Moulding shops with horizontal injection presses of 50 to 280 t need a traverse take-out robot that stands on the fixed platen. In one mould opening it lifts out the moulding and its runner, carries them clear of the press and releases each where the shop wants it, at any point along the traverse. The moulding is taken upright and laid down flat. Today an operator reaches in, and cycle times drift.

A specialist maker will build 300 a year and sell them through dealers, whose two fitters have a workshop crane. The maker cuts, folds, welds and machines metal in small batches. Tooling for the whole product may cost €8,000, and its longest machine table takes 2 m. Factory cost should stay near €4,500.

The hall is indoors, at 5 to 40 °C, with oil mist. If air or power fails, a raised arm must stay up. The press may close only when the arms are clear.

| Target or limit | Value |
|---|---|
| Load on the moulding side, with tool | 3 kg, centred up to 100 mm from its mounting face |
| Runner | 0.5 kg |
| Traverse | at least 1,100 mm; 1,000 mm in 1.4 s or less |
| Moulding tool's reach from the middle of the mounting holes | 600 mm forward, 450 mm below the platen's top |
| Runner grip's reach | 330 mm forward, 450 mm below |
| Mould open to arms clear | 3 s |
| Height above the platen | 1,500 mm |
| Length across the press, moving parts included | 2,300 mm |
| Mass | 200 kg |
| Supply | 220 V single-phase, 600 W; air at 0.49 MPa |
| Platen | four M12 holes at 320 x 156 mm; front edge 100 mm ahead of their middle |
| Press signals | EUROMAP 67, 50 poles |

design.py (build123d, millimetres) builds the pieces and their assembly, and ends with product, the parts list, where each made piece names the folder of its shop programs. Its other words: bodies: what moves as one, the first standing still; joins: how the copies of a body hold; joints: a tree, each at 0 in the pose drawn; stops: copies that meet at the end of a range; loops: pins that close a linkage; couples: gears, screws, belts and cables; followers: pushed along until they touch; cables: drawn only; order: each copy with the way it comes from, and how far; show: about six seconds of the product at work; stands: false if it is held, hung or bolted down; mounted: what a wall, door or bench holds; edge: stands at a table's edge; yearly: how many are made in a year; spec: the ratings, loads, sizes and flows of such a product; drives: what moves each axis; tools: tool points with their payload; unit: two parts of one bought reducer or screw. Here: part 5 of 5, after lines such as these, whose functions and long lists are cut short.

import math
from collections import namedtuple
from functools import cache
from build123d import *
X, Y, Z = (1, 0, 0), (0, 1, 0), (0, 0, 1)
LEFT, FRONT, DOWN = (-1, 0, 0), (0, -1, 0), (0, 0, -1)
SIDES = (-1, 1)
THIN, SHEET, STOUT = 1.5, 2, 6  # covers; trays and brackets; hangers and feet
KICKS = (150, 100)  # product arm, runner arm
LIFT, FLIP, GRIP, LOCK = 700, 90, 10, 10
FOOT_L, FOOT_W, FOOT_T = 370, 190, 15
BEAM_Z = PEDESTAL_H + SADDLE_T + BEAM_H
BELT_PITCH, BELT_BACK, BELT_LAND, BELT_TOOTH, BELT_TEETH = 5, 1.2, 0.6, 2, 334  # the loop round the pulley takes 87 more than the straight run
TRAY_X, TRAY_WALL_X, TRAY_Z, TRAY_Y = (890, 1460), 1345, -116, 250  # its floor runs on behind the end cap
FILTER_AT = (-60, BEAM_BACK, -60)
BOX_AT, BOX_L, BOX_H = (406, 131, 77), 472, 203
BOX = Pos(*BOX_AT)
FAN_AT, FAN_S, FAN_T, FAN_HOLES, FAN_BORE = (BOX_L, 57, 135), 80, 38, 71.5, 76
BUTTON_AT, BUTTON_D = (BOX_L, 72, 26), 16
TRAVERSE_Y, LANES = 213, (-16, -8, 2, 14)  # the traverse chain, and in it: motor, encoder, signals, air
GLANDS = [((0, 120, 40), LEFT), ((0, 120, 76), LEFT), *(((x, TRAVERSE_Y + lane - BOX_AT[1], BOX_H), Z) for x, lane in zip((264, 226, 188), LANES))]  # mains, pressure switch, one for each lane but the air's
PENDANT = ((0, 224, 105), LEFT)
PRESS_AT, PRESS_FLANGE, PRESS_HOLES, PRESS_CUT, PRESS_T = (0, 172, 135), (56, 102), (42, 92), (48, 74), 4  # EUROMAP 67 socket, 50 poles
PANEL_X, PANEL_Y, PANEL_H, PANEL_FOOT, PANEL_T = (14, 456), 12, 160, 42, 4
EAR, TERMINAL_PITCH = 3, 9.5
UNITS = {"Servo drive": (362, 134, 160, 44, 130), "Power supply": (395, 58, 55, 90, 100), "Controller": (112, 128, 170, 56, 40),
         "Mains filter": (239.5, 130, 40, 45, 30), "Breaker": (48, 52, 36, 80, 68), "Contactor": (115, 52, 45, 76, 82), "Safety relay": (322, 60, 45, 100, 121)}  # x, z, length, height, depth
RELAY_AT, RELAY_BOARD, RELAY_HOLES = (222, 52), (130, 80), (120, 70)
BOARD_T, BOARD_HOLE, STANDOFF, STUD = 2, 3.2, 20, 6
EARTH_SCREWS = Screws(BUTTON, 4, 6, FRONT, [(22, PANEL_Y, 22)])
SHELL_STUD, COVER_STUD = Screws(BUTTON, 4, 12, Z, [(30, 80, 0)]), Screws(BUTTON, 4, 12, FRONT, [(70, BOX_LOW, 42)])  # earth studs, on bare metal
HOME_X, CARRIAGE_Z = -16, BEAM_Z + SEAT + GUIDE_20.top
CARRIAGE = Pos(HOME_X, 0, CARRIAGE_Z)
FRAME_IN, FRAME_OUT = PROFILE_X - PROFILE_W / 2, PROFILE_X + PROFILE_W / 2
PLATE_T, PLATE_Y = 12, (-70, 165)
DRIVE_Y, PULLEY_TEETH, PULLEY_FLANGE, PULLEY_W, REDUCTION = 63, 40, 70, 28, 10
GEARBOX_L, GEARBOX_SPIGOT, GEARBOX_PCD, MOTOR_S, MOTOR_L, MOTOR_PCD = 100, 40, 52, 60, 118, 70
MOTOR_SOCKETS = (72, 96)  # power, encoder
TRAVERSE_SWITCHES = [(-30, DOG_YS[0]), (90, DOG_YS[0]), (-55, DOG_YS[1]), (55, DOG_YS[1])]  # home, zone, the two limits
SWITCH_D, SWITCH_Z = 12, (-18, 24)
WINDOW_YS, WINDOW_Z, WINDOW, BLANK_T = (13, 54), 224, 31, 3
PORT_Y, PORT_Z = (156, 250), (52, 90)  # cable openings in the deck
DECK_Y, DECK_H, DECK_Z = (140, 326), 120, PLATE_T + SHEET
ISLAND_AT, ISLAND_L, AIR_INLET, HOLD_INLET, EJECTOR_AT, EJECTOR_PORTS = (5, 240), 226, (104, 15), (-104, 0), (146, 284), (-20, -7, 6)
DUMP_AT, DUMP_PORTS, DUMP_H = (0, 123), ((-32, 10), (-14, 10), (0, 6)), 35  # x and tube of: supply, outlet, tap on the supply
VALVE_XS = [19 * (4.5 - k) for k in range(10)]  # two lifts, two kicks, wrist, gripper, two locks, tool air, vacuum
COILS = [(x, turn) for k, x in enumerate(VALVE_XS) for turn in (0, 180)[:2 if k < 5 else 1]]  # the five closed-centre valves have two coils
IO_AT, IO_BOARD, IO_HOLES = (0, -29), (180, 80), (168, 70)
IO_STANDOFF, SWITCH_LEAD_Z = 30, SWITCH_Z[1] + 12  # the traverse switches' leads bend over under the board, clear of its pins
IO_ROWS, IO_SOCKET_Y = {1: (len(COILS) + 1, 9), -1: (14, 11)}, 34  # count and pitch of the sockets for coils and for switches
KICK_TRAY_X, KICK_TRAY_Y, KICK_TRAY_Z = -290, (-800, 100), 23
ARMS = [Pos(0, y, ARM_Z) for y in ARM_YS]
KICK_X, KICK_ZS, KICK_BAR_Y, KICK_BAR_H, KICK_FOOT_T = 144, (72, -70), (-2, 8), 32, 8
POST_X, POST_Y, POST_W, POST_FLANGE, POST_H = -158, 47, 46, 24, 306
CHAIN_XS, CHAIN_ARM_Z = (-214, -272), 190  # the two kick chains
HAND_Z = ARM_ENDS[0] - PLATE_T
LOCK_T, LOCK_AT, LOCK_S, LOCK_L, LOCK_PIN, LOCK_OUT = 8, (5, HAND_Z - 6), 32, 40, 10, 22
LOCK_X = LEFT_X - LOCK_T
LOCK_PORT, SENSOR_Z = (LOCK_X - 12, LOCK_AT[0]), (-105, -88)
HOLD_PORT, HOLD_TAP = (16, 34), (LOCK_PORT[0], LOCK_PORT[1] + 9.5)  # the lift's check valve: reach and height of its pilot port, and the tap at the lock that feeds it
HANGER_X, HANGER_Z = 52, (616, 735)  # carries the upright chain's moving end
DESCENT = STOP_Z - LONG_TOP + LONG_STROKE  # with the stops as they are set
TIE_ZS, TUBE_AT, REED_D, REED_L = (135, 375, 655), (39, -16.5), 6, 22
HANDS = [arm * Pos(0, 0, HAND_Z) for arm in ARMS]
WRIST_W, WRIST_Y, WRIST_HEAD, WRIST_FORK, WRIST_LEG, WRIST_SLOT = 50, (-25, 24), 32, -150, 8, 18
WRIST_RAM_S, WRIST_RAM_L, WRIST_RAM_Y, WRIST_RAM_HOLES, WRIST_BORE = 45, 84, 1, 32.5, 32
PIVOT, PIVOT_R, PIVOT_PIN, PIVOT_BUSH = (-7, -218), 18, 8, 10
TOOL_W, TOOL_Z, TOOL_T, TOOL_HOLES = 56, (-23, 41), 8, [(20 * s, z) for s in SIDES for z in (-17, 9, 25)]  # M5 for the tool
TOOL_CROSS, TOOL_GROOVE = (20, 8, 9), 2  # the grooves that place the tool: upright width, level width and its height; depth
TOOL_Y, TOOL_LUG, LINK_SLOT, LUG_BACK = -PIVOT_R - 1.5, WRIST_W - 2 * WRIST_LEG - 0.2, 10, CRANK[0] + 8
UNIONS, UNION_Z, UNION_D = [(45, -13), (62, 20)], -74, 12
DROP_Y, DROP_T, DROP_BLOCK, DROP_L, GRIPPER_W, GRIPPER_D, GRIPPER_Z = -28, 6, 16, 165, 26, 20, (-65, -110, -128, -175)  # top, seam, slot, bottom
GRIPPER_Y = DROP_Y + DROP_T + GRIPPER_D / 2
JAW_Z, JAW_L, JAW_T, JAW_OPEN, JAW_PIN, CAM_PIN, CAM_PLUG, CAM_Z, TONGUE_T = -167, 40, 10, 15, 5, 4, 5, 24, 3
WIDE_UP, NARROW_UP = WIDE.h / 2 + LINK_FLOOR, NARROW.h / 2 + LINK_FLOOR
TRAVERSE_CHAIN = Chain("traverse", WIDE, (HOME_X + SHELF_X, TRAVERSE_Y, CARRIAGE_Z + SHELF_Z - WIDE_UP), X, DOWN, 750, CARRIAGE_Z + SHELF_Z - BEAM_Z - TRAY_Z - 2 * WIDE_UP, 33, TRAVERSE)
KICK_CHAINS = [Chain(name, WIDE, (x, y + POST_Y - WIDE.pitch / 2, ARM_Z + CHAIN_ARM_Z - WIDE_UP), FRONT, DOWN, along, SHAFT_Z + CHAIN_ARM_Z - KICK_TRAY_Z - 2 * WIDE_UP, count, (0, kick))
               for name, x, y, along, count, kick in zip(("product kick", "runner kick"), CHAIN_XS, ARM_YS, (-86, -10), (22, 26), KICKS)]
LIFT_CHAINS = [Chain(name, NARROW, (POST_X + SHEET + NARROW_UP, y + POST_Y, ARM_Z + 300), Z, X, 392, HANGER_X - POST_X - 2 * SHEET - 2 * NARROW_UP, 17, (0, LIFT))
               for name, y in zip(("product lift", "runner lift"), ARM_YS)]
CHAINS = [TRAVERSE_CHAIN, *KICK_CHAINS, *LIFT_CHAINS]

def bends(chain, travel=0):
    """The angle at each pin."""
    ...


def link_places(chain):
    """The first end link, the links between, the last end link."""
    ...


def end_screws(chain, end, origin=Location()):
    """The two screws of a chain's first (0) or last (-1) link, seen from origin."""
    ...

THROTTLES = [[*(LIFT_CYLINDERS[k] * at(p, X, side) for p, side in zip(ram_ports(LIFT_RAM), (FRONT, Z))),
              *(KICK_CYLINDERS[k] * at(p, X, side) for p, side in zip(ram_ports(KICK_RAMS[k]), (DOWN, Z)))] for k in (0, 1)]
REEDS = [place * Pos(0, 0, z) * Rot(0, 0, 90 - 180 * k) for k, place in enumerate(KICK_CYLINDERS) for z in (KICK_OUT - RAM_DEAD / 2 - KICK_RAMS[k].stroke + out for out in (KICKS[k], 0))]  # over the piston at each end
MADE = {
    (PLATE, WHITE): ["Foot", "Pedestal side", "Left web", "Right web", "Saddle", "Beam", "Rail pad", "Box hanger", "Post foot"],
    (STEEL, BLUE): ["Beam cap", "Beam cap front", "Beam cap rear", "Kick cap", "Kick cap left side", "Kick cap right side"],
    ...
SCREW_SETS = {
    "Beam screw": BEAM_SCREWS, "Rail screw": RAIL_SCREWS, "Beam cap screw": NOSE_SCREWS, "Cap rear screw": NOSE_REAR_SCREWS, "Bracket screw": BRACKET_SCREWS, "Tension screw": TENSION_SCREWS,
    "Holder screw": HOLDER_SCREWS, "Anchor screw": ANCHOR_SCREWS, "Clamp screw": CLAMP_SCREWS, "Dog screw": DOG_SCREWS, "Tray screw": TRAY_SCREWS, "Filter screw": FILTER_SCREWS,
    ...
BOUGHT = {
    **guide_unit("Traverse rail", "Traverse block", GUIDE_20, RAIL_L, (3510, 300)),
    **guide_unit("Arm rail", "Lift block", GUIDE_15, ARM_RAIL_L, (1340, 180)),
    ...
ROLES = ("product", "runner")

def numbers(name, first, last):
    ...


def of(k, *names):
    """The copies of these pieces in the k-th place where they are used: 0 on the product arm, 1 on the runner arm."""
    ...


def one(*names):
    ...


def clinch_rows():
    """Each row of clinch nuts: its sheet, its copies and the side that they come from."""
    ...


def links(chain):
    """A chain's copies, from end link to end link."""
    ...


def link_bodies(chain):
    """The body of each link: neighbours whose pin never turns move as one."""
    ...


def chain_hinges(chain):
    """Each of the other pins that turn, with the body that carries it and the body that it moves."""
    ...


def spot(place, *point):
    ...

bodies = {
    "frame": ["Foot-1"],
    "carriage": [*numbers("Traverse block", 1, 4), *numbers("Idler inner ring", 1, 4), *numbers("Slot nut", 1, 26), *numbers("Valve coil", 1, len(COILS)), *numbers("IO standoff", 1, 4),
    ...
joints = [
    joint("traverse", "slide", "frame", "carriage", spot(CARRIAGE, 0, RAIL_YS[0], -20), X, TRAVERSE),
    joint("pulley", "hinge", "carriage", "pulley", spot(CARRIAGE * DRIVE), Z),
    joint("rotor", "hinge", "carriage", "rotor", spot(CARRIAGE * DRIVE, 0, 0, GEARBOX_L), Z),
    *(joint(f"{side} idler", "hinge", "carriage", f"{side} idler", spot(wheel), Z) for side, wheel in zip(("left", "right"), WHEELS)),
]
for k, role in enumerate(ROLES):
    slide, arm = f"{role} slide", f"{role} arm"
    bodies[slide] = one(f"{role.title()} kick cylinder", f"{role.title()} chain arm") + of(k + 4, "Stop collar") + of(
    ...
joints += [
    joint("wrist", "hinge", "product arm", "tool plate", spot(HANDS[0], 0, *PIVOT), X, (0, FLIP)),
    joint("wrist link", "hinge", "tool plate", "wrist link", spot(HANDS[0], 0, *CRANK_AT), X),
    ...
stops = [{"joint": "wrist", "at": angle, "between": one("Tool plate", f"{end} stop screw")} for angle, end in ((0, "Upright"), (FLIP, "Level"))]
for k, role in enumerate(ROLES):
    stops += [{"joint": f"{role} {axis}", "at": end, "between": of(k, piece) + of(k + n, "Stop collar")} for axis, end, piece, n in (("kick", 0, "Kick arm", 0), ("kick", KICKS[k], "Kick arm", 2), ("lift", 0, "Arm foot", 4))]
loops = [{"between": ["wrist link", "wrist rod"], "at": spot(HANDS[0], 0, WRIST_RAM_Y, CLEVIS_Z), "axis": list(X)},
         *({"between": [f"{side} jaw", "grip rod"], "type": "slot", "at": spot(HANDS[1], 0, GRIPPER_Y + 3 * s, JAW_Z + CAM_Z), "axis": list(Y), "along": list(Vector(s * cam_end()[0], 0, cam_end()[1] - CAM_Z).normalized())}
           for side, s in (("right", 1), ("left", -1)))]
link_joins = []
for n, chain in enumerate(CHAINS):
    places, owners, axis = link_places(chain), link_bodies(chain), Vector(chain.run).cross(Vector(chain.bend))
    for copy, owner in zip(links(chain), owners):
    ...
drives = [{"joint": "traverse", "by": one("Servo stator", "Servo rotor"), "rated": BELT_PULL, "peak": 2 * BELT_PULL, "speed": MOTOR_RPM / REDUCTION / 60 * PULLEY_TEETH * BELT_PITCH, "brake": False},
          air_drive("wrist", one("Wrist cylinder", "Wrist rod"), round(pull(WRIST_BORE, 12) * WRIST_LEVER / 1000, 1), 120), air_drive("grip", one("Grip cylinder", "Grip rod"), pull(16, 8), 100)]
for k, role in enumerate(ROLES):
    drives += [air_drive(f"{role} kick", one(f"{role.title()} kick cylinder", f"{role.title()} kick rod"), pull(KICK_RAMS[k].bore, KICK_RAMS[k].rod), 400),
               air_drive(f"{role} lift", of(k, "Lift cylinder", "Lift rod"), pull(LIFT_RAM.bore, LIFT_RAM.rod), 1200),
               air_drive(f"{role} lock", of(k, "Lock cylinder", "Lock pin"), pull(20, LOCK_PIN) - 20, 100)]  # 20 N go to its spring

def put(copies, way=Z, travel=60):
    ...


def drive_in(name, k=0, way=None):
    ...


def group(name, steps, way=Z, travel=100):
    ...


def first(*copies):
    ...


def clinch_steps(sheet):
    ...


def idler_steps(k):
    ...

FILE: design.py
WRIST_STEPS = [
    *group("wrist", [
        first("Wrist body-1"), put(["Pivot bush-1"], LEFT), put(["Pivot bush-2"], X), put("Clevis guide", Y), drive_in("Guide screw"),
        *group("level stop", [first("Level stop screw-1"), put(["Wrist stop nut-2"], DOWN, 15)], Z, 20),
        *group("wrist drive", [first("Wrist cylinder-1", "Wrist rod-1"), put("Rod clevis", DOWN), *group("link", [first("Wrist link-1"), put(numbers("Link bush", 1, 2), X, 15)], DOWN), put("Clevis pin", X)], Y),
        put(numbers("Wrist shim", 1, 2), Y, 20), put(one("Fork screw"), DOWN, 150), *group("upright stop", [first("Upright stop screw-1"), put(["Wrist stop nut-1"], FRONT, 45)], Y, 45),
        put("Tool plate", DOWN), put("Pivot pin", X), put("Crank pin", X), put(numbers("Wrist elbow", 1, 2), LEFT), put("Union bracket", X), drive_in("Union bracket screw"),
        put(numbers("Union", 1, 2)), put(numbers("Union nut", 1, 2), DOWN, 20)], DOWN),
    drive_in("Wrist screw")]
GRIPPER_STEPS = [
    *group("gripper", [
        first("Gripper housing-1"), put(one("Grip cylinder", "Grip rod")), put(["Jaw-1"], X), put(["Jaw-2"], LEFT), put("Jaw pin", Y), put("Cam pin", Y), put("Cam plug", Y),
        put("Gripper bracket", FRONT), drive_in("Gripper screw"), put("Gripper block", Y), drive_in("Gripper bracket screw")], DOWN),
    drive_in("Gripper block screw")]


def arm_steps(k):
    role = ROLES[k].title()
    throttles = [[f"Throttle-{3 * k + n}", f"Throttle banjo-{3 * k + n}"] for n in (1, 2, 3)]  # lift, kick, kick
    arm = [first(*of(k, "Arm foot")), put(of(k, "Switch flag"), FRONT), drive_in("Flag screw", k), *(WRIST_STEPS, GRIPPER_STEPS)[k], put(of(k, "Arm profile")), drive_in("Arm foot screw", k), put(of(k, "Arm rail"), FRONT), drive_in("Arm rail screw", k),
           put(of(k, "Lift block")[1:], Z, 1000), put(of(k, "Lift block")[:1], Z, 900), put(of(k, "Chain hanger"), Y), drive_in("Chain hanger screw", k)]
    slide = [first(*of(k, "Slide plate")), put(of(k, "Left housing", "Right housing", "Buffer block", "Cylinder foot"), Y), put(of(k, "Ball bush")[:2], FRONT), drive_in("Bush screw", k),
             put(of(k, "Ball bush")[2:], Y), drive_in("Rear bush screw", k), drive_in("Low block screw", k), put(of(k, "Top absorber"), DOWN, 70), put(of(k, "Top absorber nut")[:1], DOWN, 30), {"put": of(k, "Top absorber nut")[1:], "path": [[0, 0, 14], [-60, 0, 0]]},
             put(of(k + 4, "Stop collar"), DOWN, 25), put(of(k, "Descent absorber", "Descent plunger"), Z, 130),
             put(of(k, "Lift cylinder", "Lift rod"), Z, 230), put(of(k, "Lift nose nut"), DOWN), {"put": of(k, "Barrel bush"), "in_place": "opened"}, put(of(k, "Lift rod nut"), DOWN, 25), put(of(k, "Rod washer"), DOWN, 25),
             {"group": f"{ROLES[k]} arm", "steps": arm}, {"put": [f"@{ROLES[k]} arm"], "path": [[0, 0, -20], [0, 130, 0]]}, drive_in("Lift block screw", k), put(of(k, "Stop body"), LEFT), {"put": of(k, "Stop jaw"), "path": [[8, 0, 0], [0, -60, 0]]}, drive_in("Stop screw", k),
             put(of(k, "Rod sleeve"), DOWN, 20), put(of(k, "Hold valve", "Hold banjo"), FRONT), put(throttles[0], FRONT),
             put(of(k, "Lock plate"), LEFT), drive_in("Lock plate screw", k), put(of(k, "Lock cylinder", "Lock pin"), LEFT), drive_in("Lock screw", k), put(of(k, "Arm switch"), FRONT), drive_in("Switch screw", k),
             *group(f"{ROLES[k]} post", [first(*of(k, "Post foot")), put(of(k, "Chain post")), put(f"{role} chain arm", LEFT)], LEFT), drive_in("Post screw", k),
             put(of(k, "Kick arm"), X), drive_in("Kick arm screw", k),
             put(one(f"{role} kick cylinder", f"{role} kick rod"), FRONT), put(of(k, "Nose nut"), Y), put(of(k, "Kick sleeve"), Y), put(of(k, "Reed switch"), X), {"put": of(k, "Switch tie"), "in_place": "tied"},
             put(throttles[1], (Z, DOWN)[k]), put(throttles[2], (Z, DOWN)[k]), {"put": of(k, "Cable tie"), "in_place": "tied"}]
    return group(f"{ROLES[k]} slide", slide, (FRONT, Y)[k], 450)


def kick_stop_steps(k):
    away = (Z, DOWN)[k]
    steps = []
    for n, shoe_name, back in ((k, "Rod anchor", Y), (k + 2, "Absorber bracket", FRONT)):
        inner, outer = of(n, "Kick absorber nut")
        steps += group(f"kick stop {n + 1}", [first(*of(k, shoe_name)), put(of(n, "Kick absorber"), back), put([inner], [-v for v in back]), put([outer], back),
                                              *(put(copies, [-v for v in back]) for copies in (of(k, "Collar nut"), of(n, "Stop collar"))[n < 2:])], (Y, LEFT)[n // 2], 50)
        steps.append(drive_in("Shoe screw", n, away))
    return [*steps, put(of(k, "Kick washer"), Y, 10), put(of(k, "Kick rod nut"), Y, 10)]


def frame_side_steps(k):
    """A profile is dowelled and screwed to its cheek on the bench, where the screws are in the open."""
    side, inward = (("Left", X), ("Right", LEFT))[k]
    nuts = numbers("Slot nut", 6 * k + 1, 6 * k + 6)
    return group(f"{side.lower()} frame side", [
        first(*of(k, "Kick profile")), *(put(nuts[n:n + 2], Y, 140) for n in (0, 2, 4)),
        *group(f"{side.lower()} cheek", [first(f"{side} cheek-1"), put(numbers("Frame dowel", 2 * k + 1, 2 * k + 2), inward, 20)], inward), drive_in(f"{side} frame screw")])


def chain_steps(n, chain):
    copies = links(chain)
    return [{"put": [copies[0], copies[-1]], "in_place": "threaded"}, *(drive_in("Chain screw", 2 * n + end, [-v for v in end_screws(chain, -end).way]) for end in (0, 1)),
            {"put": copies[1:-1:2], "in_place": "threaded"}, {"put": copies[2:-1:2], "in_place": "threaded"}]


SLOT_NUT_ROWS = ((13, 14, 18, 21), (17, 20, 22), (16, 19, 25), (15, 24, 26), (23,))  # the rearmost go in first
order = [
    first("Foot-1"), put(["Pedestal side-1"]), put(one("Left web", "Right web"), Y, 130), put(["Pedestal side-2"], Y), put("Saddle"),
    *group("beam", [first("Beam-1"), put(numbers("Rail pad", 1, 2))]), put(numbers("Nut bar", 1, 2), LEFT, 950), drive_in("Beam screw"),
    put(numbers("Traverse rail", 1, 2)), drive_in("Rail screw"), put(numbers("Traverse block", 3, 4), X, 1400), put(numbers("Traverse block", 1, 2), LEFT, 250),
    put([*numbers("Home dog", 1, 3), *one("Zone strip", "Belt anchor", "End bar")]), *(drive_in("Dog screw", k) for k in range(3)), drive_in("Zone strip screw"), drive_in("Anchor screw"),
    put("Belt bracket"), drive_in("Bracket screw"), put("Belt holder"), put(one("Tension screw"), X, 80), drive_in("Holder screw"), put(["Buffer-1"], X, 15), put(["Buffer-2"], LEFT, 15),
    *group("carriage", [
        first("Carriage plate-1"), put(numbers("Home switch", 1, 4)), put(numbers("Home switch nut", 1, 4), DOWN), put(numbers("Home switch nut", 5, 8)),
        *frame_side_steps(0), *frame_side_steps(1), drive_in("Cheek screw"), put("Shaft plate", FRONT), drive_in("Shaft plate screw")]),
    drive_in("Block screw"), {"put": ["Belt-1"], "in_place": "threaded"},
    *group("drive", [
        first("Drive plate-1"), put(one("Reducer case", "Reducer output", "Reducer input")), drive_in("Reducer screw"), put("Drive pulley", DOWN), put("Pulley set screw", LEFT, 30),
        *idler_steps(0), *idler_steps(1), drive_in("Idler screw"), {"put": ["Belt loop-1"], "in_place": "threaded"}], Z, 130),
    drive_in("Drive plate screw"), put(numbers("Belt clamp", 1, 2), FRONT, 10), drive_in("Clamp screw"), *(put([f"Slot nut-{n}" for n in row], FRONT, 1000) for row in SLOT_NUT_ROWS),
    *group("kick unit", [  # shafts, slides and end plate are put together on trestles, and enter the frame as one
        first("Kick shaft-1"), *arm_steps(0), *arm_steps(1), put(["Kick shaft-2"], FRONT, 800), put("End plate", FRONT), put(numbers("End plate screw", 5, 6), FRONT, 28)], FRONT, 800),
    put(numbers("End plate screw", 1, 4), FRONT, 28), drive_in("Shaft screw"), put(one("Servo stator", "Servo rotor")), drive_in("Motor screw"), put("Hub screw", FRONT),
    *kick_stop_steps(1), *kick_stop_steps(0), put("Kick tray", LEFT), drive_in("Kick tray screw"),
    *group("deck", clinch_steps("Deck-1"), Z, 60), drive_in("Deck screw"), put("Dump valve"), drive_in("Dump valve screw"), put(["Valve island-1", *numbers("Valve coil", 1, len(COILS))]), put("Ejector"), drive_in("Valve screw"),
    put(numbers("IO standoff", 1, 4)), put("IO board"), drive_in("IO screw"), put(numbers("Hood lug", 1, 2)), drive_in("Lug screw"),
    put("Filter regulator", Y), drive_in("Filter screw"), put("Chain tray", Y), drive_in("Tray screw"),
    *group("control box", [
        *clinch_steps("Box shell-1"), *group("box left end", clinch_steps("Box left end-1"), LEFT), *group("box right end", clinch_steps("Box right end-1"), X),
        put(numbers("Box hanger", 1, 2)), drive_in("Box screw"), {"put": numbers("Box nut", 1, 4), "path": [[0, 0, -30], [0, 260, 0]]},
        {"group": "gear panel", "steps": [first("Gear panel-1"), put(one(*UNITS), Y), drive_in("Unit screw"), drive_in("Earth screw"), put(numbers("Relay standoff", 1, 4), Y), put("Relay board", Y), drive_in("Relay screw")]},
        {"put": ["@gear panel"], "path": [[0, 0, 20], [0, 260, 0]]}, drive_in("Panel screw"),
        put(one("Fan", "Stop button", "Mains switch"), X), drive_in("Fan screw"), {"put": ["Button nut-1"], "path": [[-35, 0, 0], [0, 0, 40], [0, 220, 0]]}, put([*numbers("Gland", 1, 2), *one("Socket", "Press socket")], LEFT),
        drive_in("Press socket screw"), put(numbers("Gland", 3, 5)),
        put([f"Panel nut-{n}" for n in (1, 2, 6)], X, 14), {"put": numbers("Panel nut", 3, 5), "path": [[0, 0, -30], [0, 220, 0]]},
        drive_in("Shell earth stud"), {"put": ["Earth nut-1"], "path": [[0, 0, 12], [0, 15, 0], [0, 0, 40], [0, 220, 0]]},
        *group("box cover", [first("Box cover-1"), drive_in("Cover earth stud"), put(["Earth nut-2"], FRONT, 15)], Y), drive_in("Cover screw")], Y),
    drive_in("Hanger screw"),
    put("Grommet", LEFT, 20), put("Chain shelf", X), drive_in("Shelf screw"),
    *(step for n, chain in enumerate(CHAINS) for step in chain_steps(n, chain)),
    *group("hood", [first("Hood-1"), put("Hood left side", LEFT), put("Hood right side", X), put("Window blank", LEFT), drive_in("Blank screw"), put("Vacuum switch", X)], Z, 330),
    drive_in("Hood screw", 0, LEFT), drive_in("Hood screw", 1), drive_in("Skirt screw", 0, LEFT), drive_in("Skirt screw", 1),
    *group("kick cap", [first("Kick cap-1"), put("Kick cap left side", LEFT), put("Kick cap right side", X)], FRONT), drive_in("Kick cap screw"),
    *(step for k, way in enumerate((X, LEFT)) for step in (*group(f"beam cap {k + 1}", [first(f"Beam cap-{k + 1}"), put(of(k, "Beam cap front"), FRONT), put(of(k, "Beam cap rear"), Y)], way),
                                                           drive_in("Beam cap screw", k))),
    drive_in("Cap rear screw"),
]


def cycle(*moves):
    now, steps = {}, []
    for seconds, goal in moves:
        chains = [chain for chain in CHAINS if chain.name in goal]
        count = max([1, *(math.ceil(abs(goal[c.name] - now.get(c.name, 0)) / c.link.pitch) for c in chains)])
        for n in range(1, count + 1):
            move = {name: now.get(name, 0) + (value - now.get(name, 0)) * n / count for name, value in goal.items()}
            for chain in CHAINS:
                move |= {hinge: bends(chain, (now | move).get(chain.name, 0))[k] - bends(chain)[k] for k, _, hinge in chain_hinges(chain)}
            steps.append({"move": move, "seconds": round(seconds / count, 3), "steady": True})
        now |= goal
    return steps


show = cycle((0.2, {"product lock": LOCK, "runner lock": LOCK, "grip": GRIP}), (0.8, {"product lift": DESCENT, "runner lift": DESCENT}),
             (0.4, {"product kick": KICKS[0], "runner kick": KICKS[1]}), (0.2, {"grip": 0}), (0.4, {"product kick": 0, "runner kick": 0}),
             (0.8, {"product lift": 0, "runner lift": 0}), (0.1, {"product lock": 0, "runner lock": 0}), (1.1, {"traverse": 850}),
             (0.8, {"wrist": FLIP, "grip": GRIP, "product lock": LOCK}), (0.8, {"product lift": DESCENT}))


# Cables and hoses
def spots(corners):
    points = [Vector(c) for c in corners]
    return points, [(b - a).normalized() for a, b in zip(points, points[1:])]


def laid(body, origin, *corners, radius=36):
    """A stretch that is fast to one body: straight runs and round corners."""
    points, ways = spots([spot(origin, *c) for c in corners])
    room = [(b - a).length * (0.96 if k in (0, len(ways) - 1) else 0.49) for k, (a, b) in enumerate(zip(points, points[1:]))]
    marks = [(points[0], ways[0])]
    for k, (p, a, b) in enumerate(zip(points[1:], ways, ways[1:])):
        back = min(max(radius * math.tan(math.radians(a.get_angle(b)) / 2), 5), room[k], room[k + 1])
        marks += [(p - a * back, a), (p + b * back, b)]
    return [[body, [round(v, 2) for v in p], [round(v, 3) for v in way]] for p, way in (*marks, (points[-1], ways[-1]))]


def beside(offset, *corners):
    """The corners of one cable in a bundle; offset is its place at the start."""
    (points, ways), offset = spots(corners), Vector(offset)
    lane = [points[0] + offset]
    for p, a, b in zip(points[1:], ways, [*ways[1:], ways[-1]]):
        mitre = (a + b).normalized()
        lane.append(p + offset - a * (offset.dot(mitre) / a.dot(mitre)))
        offset -= mitre * (2 * offset.dot(mitre))
    return [tuple(p) for p in lane]


def chained(chain, across, inward, way=1):
    """A lane through every link, from the first or (way -1) from the last."""
    marks = [[body, [round(v, 2) for v in spot(place, chain.link.pitch / 2, inward, across)], [round(v * way, 3) for v in place.x_axis.direction]] for body, place in zip(link_bodies(chain), link_places(chain))]
    return marks[::way]


def cable(d, finish, *stretches):
    return {"d": d, "finish": finish, "through": [mark for stretch in stretches for mark in stretch]}


def terminal(name, n, row=1):
    """The n-th terminal from the middle of a unit in the box, in its upper or (-1) its lower row."""
    x, z, _, high, deep = UNITS[name]
    return (x + TERMINAL_PITCH * n, PANEL_Y + deep - 2, z + row * high / 4)


def relay_plug(x, y):
    return (RELAY_AT[0] - x, PANEL_Y + STANDOFF + 9, RELAY_AT[1] + y)


def patch(d, start, end, y, *between):
    """A cable in the box: out from a terminal to the depth y, across, and in again."""
    return cable(d, BLACK, laid("frame", BOX, start, (start[0], y, start[2]), *between, (end[0], y, end[2]), end, radius=4 * d))


def lead_in(d, start, y, *corners):
    """The same, ending on a part in the box's end."""
    return cable(d, BLACK, laid("frame", BOX, start, (start[0], y, start[2]), *corners, radius=4 * d))


def valve_port(n, side):
    return (ISLAND_AT[0] + VALVE_XS[n], ISLAND_AT[1] + 9.5 * side, DECK_Z + 54)


def ejector_port(n):
    return (EJECTOR_AT[0], EJECTOR_AT[1] + EJECTOR_PORTS[n], DECK_Z + 44)


def dump_port(n):
    return (DUMP_AT[0] + DUMP_PORTS[n][0], DUMP_AT[1], PLATE_T + DUMP_H + 4)


def island_inlet(inlet):
    return (ISLAND_AT[0] + inlet[0], ISLAND_AT[1] + inlet[1], DECK_Z + 30)


def io_socket(row, n):
    """Row 1: coils; row -1: switches."""
    count, pitch = IO_ROWS[row]
    return (IO_AT[0] + pitch * (n - (count - 1) / 2), IO_AT[1] + row * IO_SOCKET_Y, PLATE_T + IO_STANDOFF + 8)


def rising(point, z):
    return [point, (*point[:2], z)]


def to_slide(k, source, lane, trunk, *corners):
    """From under the hood through the left port and the kick chain, round behind the post, and on along these corners."""
    across, inward = lane
    x, port, z = CHAIN_XS[k] - HOME_X, sum(PORT_Y) / 2 + 23 * (2 * k - 1), sum(PORT_Z) / 2
    tray = beside((across, 0, inward), (x, -150, KICK_TRAY_Z + WIDE_UP), (x, port - 130, KICK_TRAY_Z + WIDE_UP), (x, port - 70, z), (x, port, z), (-128, port, z), (-100, port, 135))
    top = CHAIN_ARM_Z - WIDE_UP
    behind = beside((across, 0, -inward), (CHAIN_XS[k], POST_Y + 20, top), (CHAIN_XS[k], 122, top), *trunk)
    return [*laid("carriage", CARRIAGE, *source, *tray[::-1]), *chained(KICK_CHAINS[k], across, inward, -1), *laid(f"{ROLES[k]} slide", ARMS[k], *behind, *corners)]


def slide_line(k, d, finish, source, lane, *corners):
    """Ends on the slide: it passes under the post's foot to the front."""
    return cable(d, finish, to_slide(k, source, lane, [(-119, 108, 122), (-119, 50, 78), (-119, 5, 72)], *corners))


def right_line(k, d, finish, source, lane, front, rear, *corners):
    """Ends on the slide's right side. The runner slide closes up to the product arm, so its lines cross behind it"""
    if k == 0:
        return slide_line(k, d, finish, source, lane, *front, *corners)
    x, y, z = rear[0]
    return cable(d, finish, to_slide(k, source, lane, [(-119, 118, 130)], (x - 75, y, 60), (x - 75, y, z), *rear, *corners))


def over(y):
    """Across the product slide's front to its kick cylinder."""
    return [(-60, y, 45), (20, y, 45), (75, y, 108)]


def under(x, y, back):
    """From behind the runner slide, under its wing and down to its kick cylinder."""
    return [(x, back, -35), (x, -20, -35), (x - 17, y, -35), (x - 17, y, -108)]


def hand_line(k, d, finish, source, lane, rise, *corners):
    """Goes on up the post, through the upright chain and down the arm's back; rise is its lane there."""
    (across, inward), x = rise, LIFT_CHAINS[k].start[0]
    y, back = POST_Y + across, 1.5 * across
    post = to_slide(k, source, lane, [(-150, 122, CHAIN_ARM_Z - WIDE_UP)], (-100 + inward, 118 + across, 178), (-100 + inward, y, 186), (x + inward, y, 212), (x + inward, y, 252))
    down = HANGER_X - SHEET - NARROW_UP - inward
    arm = laid(f"{ROLES[k]} arm", ARMS[k], (down, y, 636), (down, y, 590), (back, 32 - inward / 3, 500), (back, 32 - inward / 3, -20), (back, 47, -60), *corners)
    return cable(d, finish, post, chained(LIFT_CHAINS[k], across, inward), arm)


def carriage_line(d, finish, lane, start, *corners):
    """From the box or the air unit through the traverse chain and the hood's right port."""
    y, z = TRAVERSE_Y + LANES[lane], sum(PORT_Z) / 2
    tray = laid("frame", Location(), *start, (TRAY_X[0] - 12, y, BEAM_Z + TRAY_Z + WIDE_UP), (TRAY_X[0] + 16, y, BEAM_Z + TRAY_Z + WIDE_UP), radius=3.4 * d)
    return cable(d, finish, tray, chained(TRAVERSE_CHAIN, LANES[lane], 0, -1), laid("carriage", CARRIAGE, (FRAME_OUT + 10, y, z), (128, y, z), *corners))


def through_gland(lane, start, depth):
    x, y, z = GLANDS[2 + lane][0]
    return [spot(BOX, *p) for p in (start, (start[0], depth, start[2]), (x, depth, start[2]), (x, y, start[2]), (x, y, z + 62))]


# Supply and signals
# 220 V, 3 A: cord, rocker switch, breaker C6, filter, contactor, servo drive (2.8 A, 8.5 A peak); the power supply is fed before the contactor.
# Earth: from the cord to a stud on the box, and on to the gear panel and the cover; the hangers' bare seats bond the beam, the motor cable's earth core the carriage.
# 24 V, 4 A from the power supply, always on: controller, safety relay, fan, relay board and, through the signal cable, the switches' rail of the IO board.
# 24 V for the valves: through the safety relay and the pressure switch, which opens under 0.35 MPa, to the coils' rail of the IO board (16 coils of 3 W, 2 A with all on).
# Stop loop, two channels in series: the box's button, the pendant's button, the press's stop and its guard. The safety relay starts only on the pendant's reset key, and
#   only if the contactor has dropped. At once it takes the 24 V from the valves and gives the drive its quick stop (43 mm from full speed);
#   0.3 s later it drops the contactor. Without mains the drive shorts the motor, which has no brake of its own.
# The press's own stop loop runs by wire through two more contacts of each button: only a pressed button opens it, whether the robot is on or off.
# Press, EUROMAP 67: mould open, mould shut, guard shut, automatic, ejector back and ejector forward come through optocouplers on the relay board to the controller, which lowers
#   an arm only on "mould open" or over the zone strip. Dry contacts go back; "mould may close" also runs through relays that the two up switches, or the zone switch, work by wire.
# Servo motor and encoder: a cable each from the drive, through the traverse chain. The controller gives the drive its pulses; the two limit switches go on to the drive's limit inputs.
# Valve coils, dump valve, home, zone and limit switches, vacuum switch, each arm's up switch and two kick switches, the wrist's two and the gripper's one: a lead each to the IO board,
#   and on to the controller, which hands the up and zone switches' lines through to the relay board.
# Air, 0.49 MPa: filter regulator, dump valve, valve island, a hose to each cylinder port, the ejector and the tool. Without 24 V the dump valve vents the first zone and its 5/3 valves
#   (lifts, kicks, wrist) shut both ports, so each axis stands where it is; a valve's hand override then lets its cylinder's air out, a lift's only with its lock's held first and the air supply on, or else the air shut in below drives the arm up. The second zone is fed before the dump valve:
#   at rest its valves keep vacuum, tool air and gripper on, and vent the locks.
# A lock is drawn back only from the start of a descent until the arm's up switch is on again; the pressure switch lets the pins out before an arm can sink, at 0.2 MPa.
# The lock's air also opens the check valve in the lift's lower port. With a guard open or the air low it is shut, and holds a lowered arm even if the lift's hose tears.
BLACK, HOSE, ORANGE, EARTH = "black rubber", "#0a7fd6 plastic", "#f0641e plastic", "#7cb518 plastic"
SHELL_EARTH = (*SHELL_STUD.points[0][:2], 7)
AIR_OUT = Vector(FILTER_AT) + (64, 27, BEAM_Z)
MOTOR_PLUGS = [(0, DRIVE_Y + MOTOR_S / 2 + 12, PLATE_T + GEARBOX_L + z + 7) for z in MOTOR_SOCKETS]

cables = [
    cable(8, BLACK, laid("frame", BOX, (-60, 120, 40), (150, 120, 40), (250, 146, 14), (390, 146, 14), (432, 110, 32), (BOX_L - 20, 110, 32))),
    lead_in(6, terminal("Breaker", -1), 140, (280, 178, 72), (400, 150, 72), (434, 130, 46), (BOX_L - 20, 116, 38)),
    cable(2.5, EARTH, laid("frame", BOX, (12, 114, 44), (24, 100, 30), (30, 92, 7), SHELL_EARTH, radius=10)),
    cable(2.5, EARTH, laid("frame", BOX, SHELL_EARTH, (14, 62, 12), (22, 46, 22), EARTH_SCREWS.points[0], radius=10)),
    cable(2.5, EARTH, laid("frame", BOX, SHELL_EARTH, (60, 96, 8), (130, 120, 14), (130, 150, 42), (COVER_STUD.points[0][0], 150, 42), radius=10)),
    patch(6, terminal("Breaker", 1), terminal("Mains filter", -1), 112), patch(6, terminal("Mains filter", 0), terminal("Contactor", -1), 122),
    patch(6, terminal("Contactor", 0), terminal("Servo drive", -7), 172), patch(5, terminal("Mains filter", 1), terminal("Power supply", -2), 190),
    patch(4, terminal("Power supply", -1), terminal("Controller", 8), 160), patch(4, terminal("Power supply", 0), relay_plug(-58, -12), 142),
    patch(3, terminal("Power supply", 1), terminal("Safety relay", 1), 150), patch(4, terminal("Safety relay", 0), terminal("Servo drive", -3), 165),
    patch(5, terminal("Controller", 6), terminal("Servo drive", -5), 184), patch(6, terminal("Controller", 4), relay_plug(5, -33), 76), patch(5, terminal("Controller", 2), relay_plug(35, -33), 88),
    patch(4, terminal("Controller", 7), relay_plug(-33, -33), 66), patch(3, terminal("Safety relay", -1, -1), terminal("Contactor", 1), 146), patch(4, terminal("Safety relay", -1), terminal("Controller", 0), 154),
    lead_in(3, terminal("Power supply", 2), 126, (456, 126, 82), (456, *FAN_AT[1:]), (BOX_L + 6, *FAN_AT[1:])),
    lead_in(4, terminal("Safety relay", 1, -1), 146, (428, 134, 22), (428, *BUTTON_AT[1:]), (BOX_L - 34, *BUTTON_AT[1:])),
    lead_in(4, terminal("Safety relay", 0, -1), 148, (300, 148, 76), (90, 216, 98), (14, PENDANT[0][1] - 4, PENDANT[0][2] - 4)),
    lead_in(4, terminal("Safety relay", -1), 210, (90, 184, 118), (14, PRESS_AT[1] + 12, PRESS_AT[2] - 17)),
    cable(4, BLACK, laid("frame", BOX, (14, PRESS_AT[1] - 12, 108), (48, PRESS_AT[1] - 12, 108), (130, 234, 108), (425, 234, 108), (425, 76, 108), (425, 76, 30), (BOX_L - 34, 76, 30), radius=16)),
    cable(4, BLACK, laid("frame", BOX, (14, PRESS_AT[1] + 12, 108), (40, PRESS_AT[1] + 12, 108), (40, PENDANT[0][1], 111), (14, PENDANT[0][1], 111), radius=16)),
    lead_in(6, relay_plug(10, 32), 130, (120, PRESS_AT[1] - 12, 150), (14, PRESS_AT[1] - 12, 150)), lead_in(5, relay_plug(-35, 32), 140, (120, PRESS_AT[1] + 12, 150), (14, PRESS_AT[1] + 12, 150)),
    lead_in(6, terminal("Controller", -3), 160, (70, *PENDANT[0][1:]), (14, *PENDANT[0][1:])),
    cable(6, BLACK, laid("frame", Location(), AIR_OUT + (-18, 0, -8), AIR_OUT + (20, 0, -20), *(spot(BOX, x, *GLANDS[1][0][1:]) for x in (-60, 38)),
                         spot(BOX, terminal("Controller", -7)[0], 125, terminal("Controller", -7)[2]), spot(BOX, *terminal("Controller", -7)), radius=24)),
    carriage_line(7, ORANGE, 0, through_gland(0, terminal("Servo drive", 2), 196), (105, 185, 150), (0, 175, MOTOR_PLUGS[0][2]), MOTOR_PLUGS[0]),
    carriage_line(6, BLACK, 1, through_gland(1, terminal("Servo drive", 4), 208), (112, 200, 190), (0, 185, MOTOR_PLUGS[1][2]), MOTOR_PLUGS[1]),
    carriage_line(10, BLACK, 2, through_gland(2, terminal("Controller", -1), 165), (118, 205, 135), (80, 110, 135), (70, 20, 130), *rising((IO_AT[0] + 20, IO_AT[1], PLATE_T + IO_STANDOFF + 11), 125)[::-1]),
    carriage_line(10, HOSE, 3, [AIR_OUT, AIR_OUT + (300, 0, 0), (540, TRAVERSE_Y + LANES[3], AIR_OUT.Z - 16)], (128, 185, 205), (90, 160, 270), *rising(dump_port(0), 270)[::-1]),
    cable(10, HOSE, laid("carriage", CARRIAGE, *rising(dump_port(1), 245), *rising(island_inlet(AIR_INLET), 245)[::-1])),
    cable(6, HOSE, laid("carriage", CARRIAGE, *rising(dump_port(2), 135), *rising(island_inlet(HOLD_INLET), 135)[::-1])),
    cable(3, BLACK, laid("carriage", CARRIAGE, *rising((DUMP_AT[0] + 26, DUMP_AT[1], PLATE_T + DUMP_H + 20), 92), (56, 110, 92), *rising(io_socket(1, len(COILS)), 92)[::-1], radius=12)),
    cable(6, HOSE, laid("carriage", CARRIAGE, *rising(valve_port(9, 1), 125), *rising(ejector_port(0), 125)[::-1])),
    cable(4, HOSE, laid("carriage", CARRIAGE, *rising(ejector_port(2), WINDOW_Z), (90, 150, WINDOW_Z), (90, WINDOW_YS[1], WINDOW_Z), (FRAME_OUT - 28, WINDOW_YS[1], WINDOW_Z))),
    cable(3, BLACK, laid("carriage", CARRIAGE, (FRAME_OUT - 28, WINDOW_YS[1], WINDOW_Z - 9), (100, WINDOW_YS[1], WINDOW_Z - 9), *rising(io_socket(-1, 10), 110)[::-1])),
    *(cable(3, BLACK, laid("carriage", CARRIAGE, *rising((x, y, SWITCH_Z[1]), SWITCH_LEAD_Z), *rising((math.copysign(101, x), (-26, -30, -16, -42)[n], SWITCH_LEAD_Z), 68 + 4 * n),
                           *rising(io_socket(-1, (9, 11, 12, 13)[n]), 68 + 4 * n)[::-1], radius=10)) for n, (x, y) in enumerate(TRAVERSE_SWITCHES)),
]
for n, (x, turn) in enumerate(COILS):
    plug, side, z = (ISLAND_AT[0] + x, ISLAND_AT[1] + (-57 if turn else 57), DECK_Z + 72), math.copysign(48, 7 - n), 100 + 3.2 * (n % 8)
    socket = io_socket(1, len(COILS) - 1 - n)
    cables.append(cable(3, BLACK, laid("carriage", CARRIAGE, *rising(plug, z), (side, 125, z), (side, -20, z), (socket[0], -20, z - 28), *rising(socket, z - 28)[::-1], radius=12)))
for k, role in enumerate(ROLES):
    s, hand = 1 - 2 * k, [HAND_Z + z for z in (-WRIST_HEAD - 8, 8 - WRIST_HEAD - WRIST_RAM_L, GRIPPER_Z[0] - 6, GRIPPER_Z[1] + 6)]
    low, top, nose, tail = (spot(ARMS[k].inverse() * throttle, 12, 0, 12) for throttle in THROTTLES[k])
    pilot = spot(ARMS[k].inverse() * THROTTLES[k][0], 7 - HOLD_PORT[0], 0, HOLD_PORT[1])

    def valve(n, side):
        return rising(valve_port(n, side), 170 + 7 * side + 14 * k)

    def switch(n):
        return [*rising(io_socket(-1, 4 * k + n), 140 + 4 * n), (-75 - 4 * n, 110, 160 + 6 * k)]

    cables += [
        slide_line(k, 8, HOSE, valve(k, -1), (-15, -8), (-108, -54, 55), (-45, -54, 28), (30, -54, 36), (TUBE_AT[0], -50, 88), (*TUBE_AT, TIE_ZS[0] - 22), (*TUBE_AT, TIE_ZS[-1] + 15), (*top[:2], top[2] - 35), top),
        right_line(k, 8, HOSE, valve(k, 1), (-5, -8), [(-112, -63, 62), (-55, -63, 36), (5, -63, -40), (100, -88, low[2]), (100, *low[1:])], [(98, 134, low[2]), (98, *low[1:])], low),
        right_line(k, 8, HOSE, valve(2 + k, -1), (5, -8), [(-118, -72, 70), *over(-72)], under(87, -72, 114), (KICK_X, -72, nose[2]), nose),
        right_line(k, 8, HOSE, valve(2 + k, 1), (15, -8), [(-125, -81, 78), *over(-81)], under(78, -81, 104), (KICK_X, -95, tail[2] + 6 * s), (KICK_X, -135, tail[2]), tail),
        slide_line(k, 6, BLACK, valve(6 + k, -1), (-16, 0), (-122, -58, 45), (-122, -45, -60), *rising((*LOCK_PORT, LOCK_AT[1] + LOCK_S / 2 + 10), -62)[::-1]),
        cable(4, BLACK, laid(f"{role} slide", ARMS[k], pilot, (HOLD_TAP[0], *pilot[1:]), *rising((*HOLD_TAP, LOCK_AT[1] + LOCK_S / 2 + 10), pilot[2])[::-1], radius=14)),
        slide_line(k, 3, BLACK, switch(0), (-10, 6), (-112, -50, 45), (-112, -52, -70), (-95, -37, -96), (LOCK_X - 2, -37, -96)),
        *(right_line(k, 3, BLACK, switch(1 + n), (4 * n, 6), [(-116, -88 - 4 * n, 66), *over(-88 - 4 * n)], under(93 + 3 * n, -88 - 4 * n, 122 + 4 * n), (172, -88 - 4 * n, 100 * s), (x + 5, y - 22 * (1 - 2 * n), z), (x, y, z))
          for n, (x, y, z) in enumerate(spot(ARMS[k].inverse() * reed, 15, 0, (2 * n - 1) * REED_L / 2) for n, reed in enumerate(REEDS[2 * k:2 * k + 2]))),
        hand_line(k, 3, BLACK, switch(3), (10, 6), (0, -5), (0, 47, -125), *([(34, 44, -150), (34, 8, -150), (WRIST_RAM_S / 2 - 2, 8, -178)], [(24, 40, -165), (15, GRIPPER_Y, -165), (15, GRIPPER_Y, -195)])[k])]
    for n, side in enumerate(SIDES):
        x, y = ((-WRIST_RAM_S / 2 - 11, WRIST_RAM_Y + 10), (0, GRIPPER_Y + GRIPPER_D / 2 + 10))[k]
        across, z = (-9.5, -3.2)[n] if k == 0 else 9.5 * side, hand[2 * k + n]
        cables.append(hand_line(k, 6, (HOSE, BLACK)[n], valve(4 + k, side), (-8 + 8 * n, 0), (across, 3), (1.5 * across, 47, -115), (x, 56, z), (x, y, z)))
    if k == 0:
        cables.append(hand_line(k, 3, BLACK, [*rising(io_socket(-1, 8), 156), (-91, 110, 160)], (-5, 6), (5, -5), (7.5, 47, -125), (36, 40, -142), (36, -6, -142), (WRIST_RAM_S / 2 - 2, -6, -164)))
        cables += [hand_line(k, 6, finish, source, (8 + 8 * n, 0), (across, 3), (1.5 * across, 47, -96), (x, 70, -146), (x, y, -146), (x, y, -232), end)
                   for n, (finish, source, across, (x, y), end) in enumerate(zip((HOSE, ORANGE), (rising(ejector_port(1), 215), valve(8, -1)), (3.2, 9.5), UNIONS, ((54, -13, -296), (86, 25, -306))))]

product = {
    "name": "Traverse take-out robot for injection presses, one servo axis and two pneumatic arms",
    "yearly": 300,
    "pieces": {**{name: {"folder": name.lower().replace(" ", "_"), "material": material, "finish": finish} for (material, finish), names in MADE.items() for name in names},
               **{name: {"bought": f"{screws.kind} M{screws.d}x{screws.length}"} for name, screws in SCREW_SETS.items()}, **BOUGHT},
    "bodies": bodies,
    "joins": [  # MIG on the pedestal, TIG seams ground flush on the covers
        *([side, plate, "weld"] for side in numbers("Pedestal side", 1, 2) for plate in one("Foot", "Saddle", "Left web", "Right web")),
        *([pad, "Beam-1", "weld"] for pad in numbers("Rail pad", 1, 2)),
        *([f"Beam cap-{k + 1}", side, "weld"] for k in (0, 1) for side in of(k, "Beam cap front", "Beam cap rear")),
        *([f"{shell}-1", f"{name} {side} {end}-1", "weld"] for shell, name, end in (("Hood", "Hood", "side"), ("Kick cap", "Kick cap", "side"), ("Box shell", "Box", "end")) for side in ("left", "right")),
        *([f"Chain post-{k + 1}", other, "weld"] for k, role in enumerate(ROLES) for other in (f"Post foot-{k + 1}", f"{role.title()} chain arm-1")),
        *([f"Idler outer ring-{k + 1}", f"Idler-{k // 2 + 1}", "press"] for k in range(4)),
        ["Servo rotor-1", "Reducer input-1", "clamp"], ["Vacuum switch-1", "Hood right side-1", "snap"], ["Mains switch-1", "Box right end-1", "snap"],
        *([a, b, "press"] for a, b in (one("Pivot pin", "Tool plate"), one("Crank pin", "Tool plate"), one("Clevis pin", "Rod clevis"), one("Jaw pin", "Gripper housing"))),
        *([bush, seat, "press"] for name, seat in (("Pivot bush", "Wrist body-1"), ("Link bush", "Wrist link-1")) for bush in numbers(name, 1, 2)),
        *([f"Frame dowel-{k + 1}", ("Left cheek-1", "Right cheek-1")[k // 2], "press"] for k in range(4)), *([*of(k, "Barrel bush", "Right housing"), "press"] for k in (0, 1)),
        *([tie, f"Lift cylinder-{k + 1}", "tie"] for k in (0, 1) for tie in of(k, "Cable tie")),
        *([f"Switch tie-{k + 1}", held, "tie"] for k in range(4) for held in (f"Reed switch-{k + 1}", f"{ROLES[k // 2].title()} kick cylinder-1")),
        *([f"Throttle banjo-{k + 1}", f"Throttle-{k + 1}", "press"] for k in range(6)), *([*of(k, "Hold banjo", "Hold valve"), "press"] for k in (0, 1)),
        *([nut, sheet, "press"] for sheet, nuts, _ in clinch_rows() for nut in nuts),
        *link_joins],
    "joints": joints,
    "stops": stops,
    "loops": loops,
    "couples": [{"follows": "pulley", "drive": "traverse", "ratio": 360 / (PULLEY_TEETH * BELT_PITCH), "between": one("Drive pulley", "Belt")},
                {"follows": "rotor", "drive": "pulley", "ratio": REDUCTION, "between": one("Reducer input", "Reducer output"), "unit": True},
                *({"follows": f"{side} idler", "drive": "traverse", "between": [f"Idler-{k + 1}", "Belt-1"], "friction": True} for k, side in enumerate(("left", "right")))],
    "followers": [{"joint": f"{role} plunger", "between": of(k, "Descent plunger", "Stop body"), "toward": -1} for k, role in enumerate(ROLES)],
    "drives": drives,
    "tools": [{"on": "Tool plate-1", "at": spot(HANDS[0], 0, PIVOT[0] + TOOL_Y - TOOL_T, PIVOT[1] + TOOL_CROSS[2]), "payload_kg": 3},
              {"on": "Gripper housing-1", "at": spot(HANDS[1], 0, GRIPPER_Y, JAW_Z - JAW_L + 5), "payload_kg": 0.5}],
    "cables": cables,
    "order": order,
    "show": show,
    "stands": False, "mounted": ["Foot-1"], "edge": [0, -1, FOOT_W / 2 + 5],  # the platen ends just in front of the foot
    "spec": {"grams": 170000, "volts": 220, "watts": 600},
}
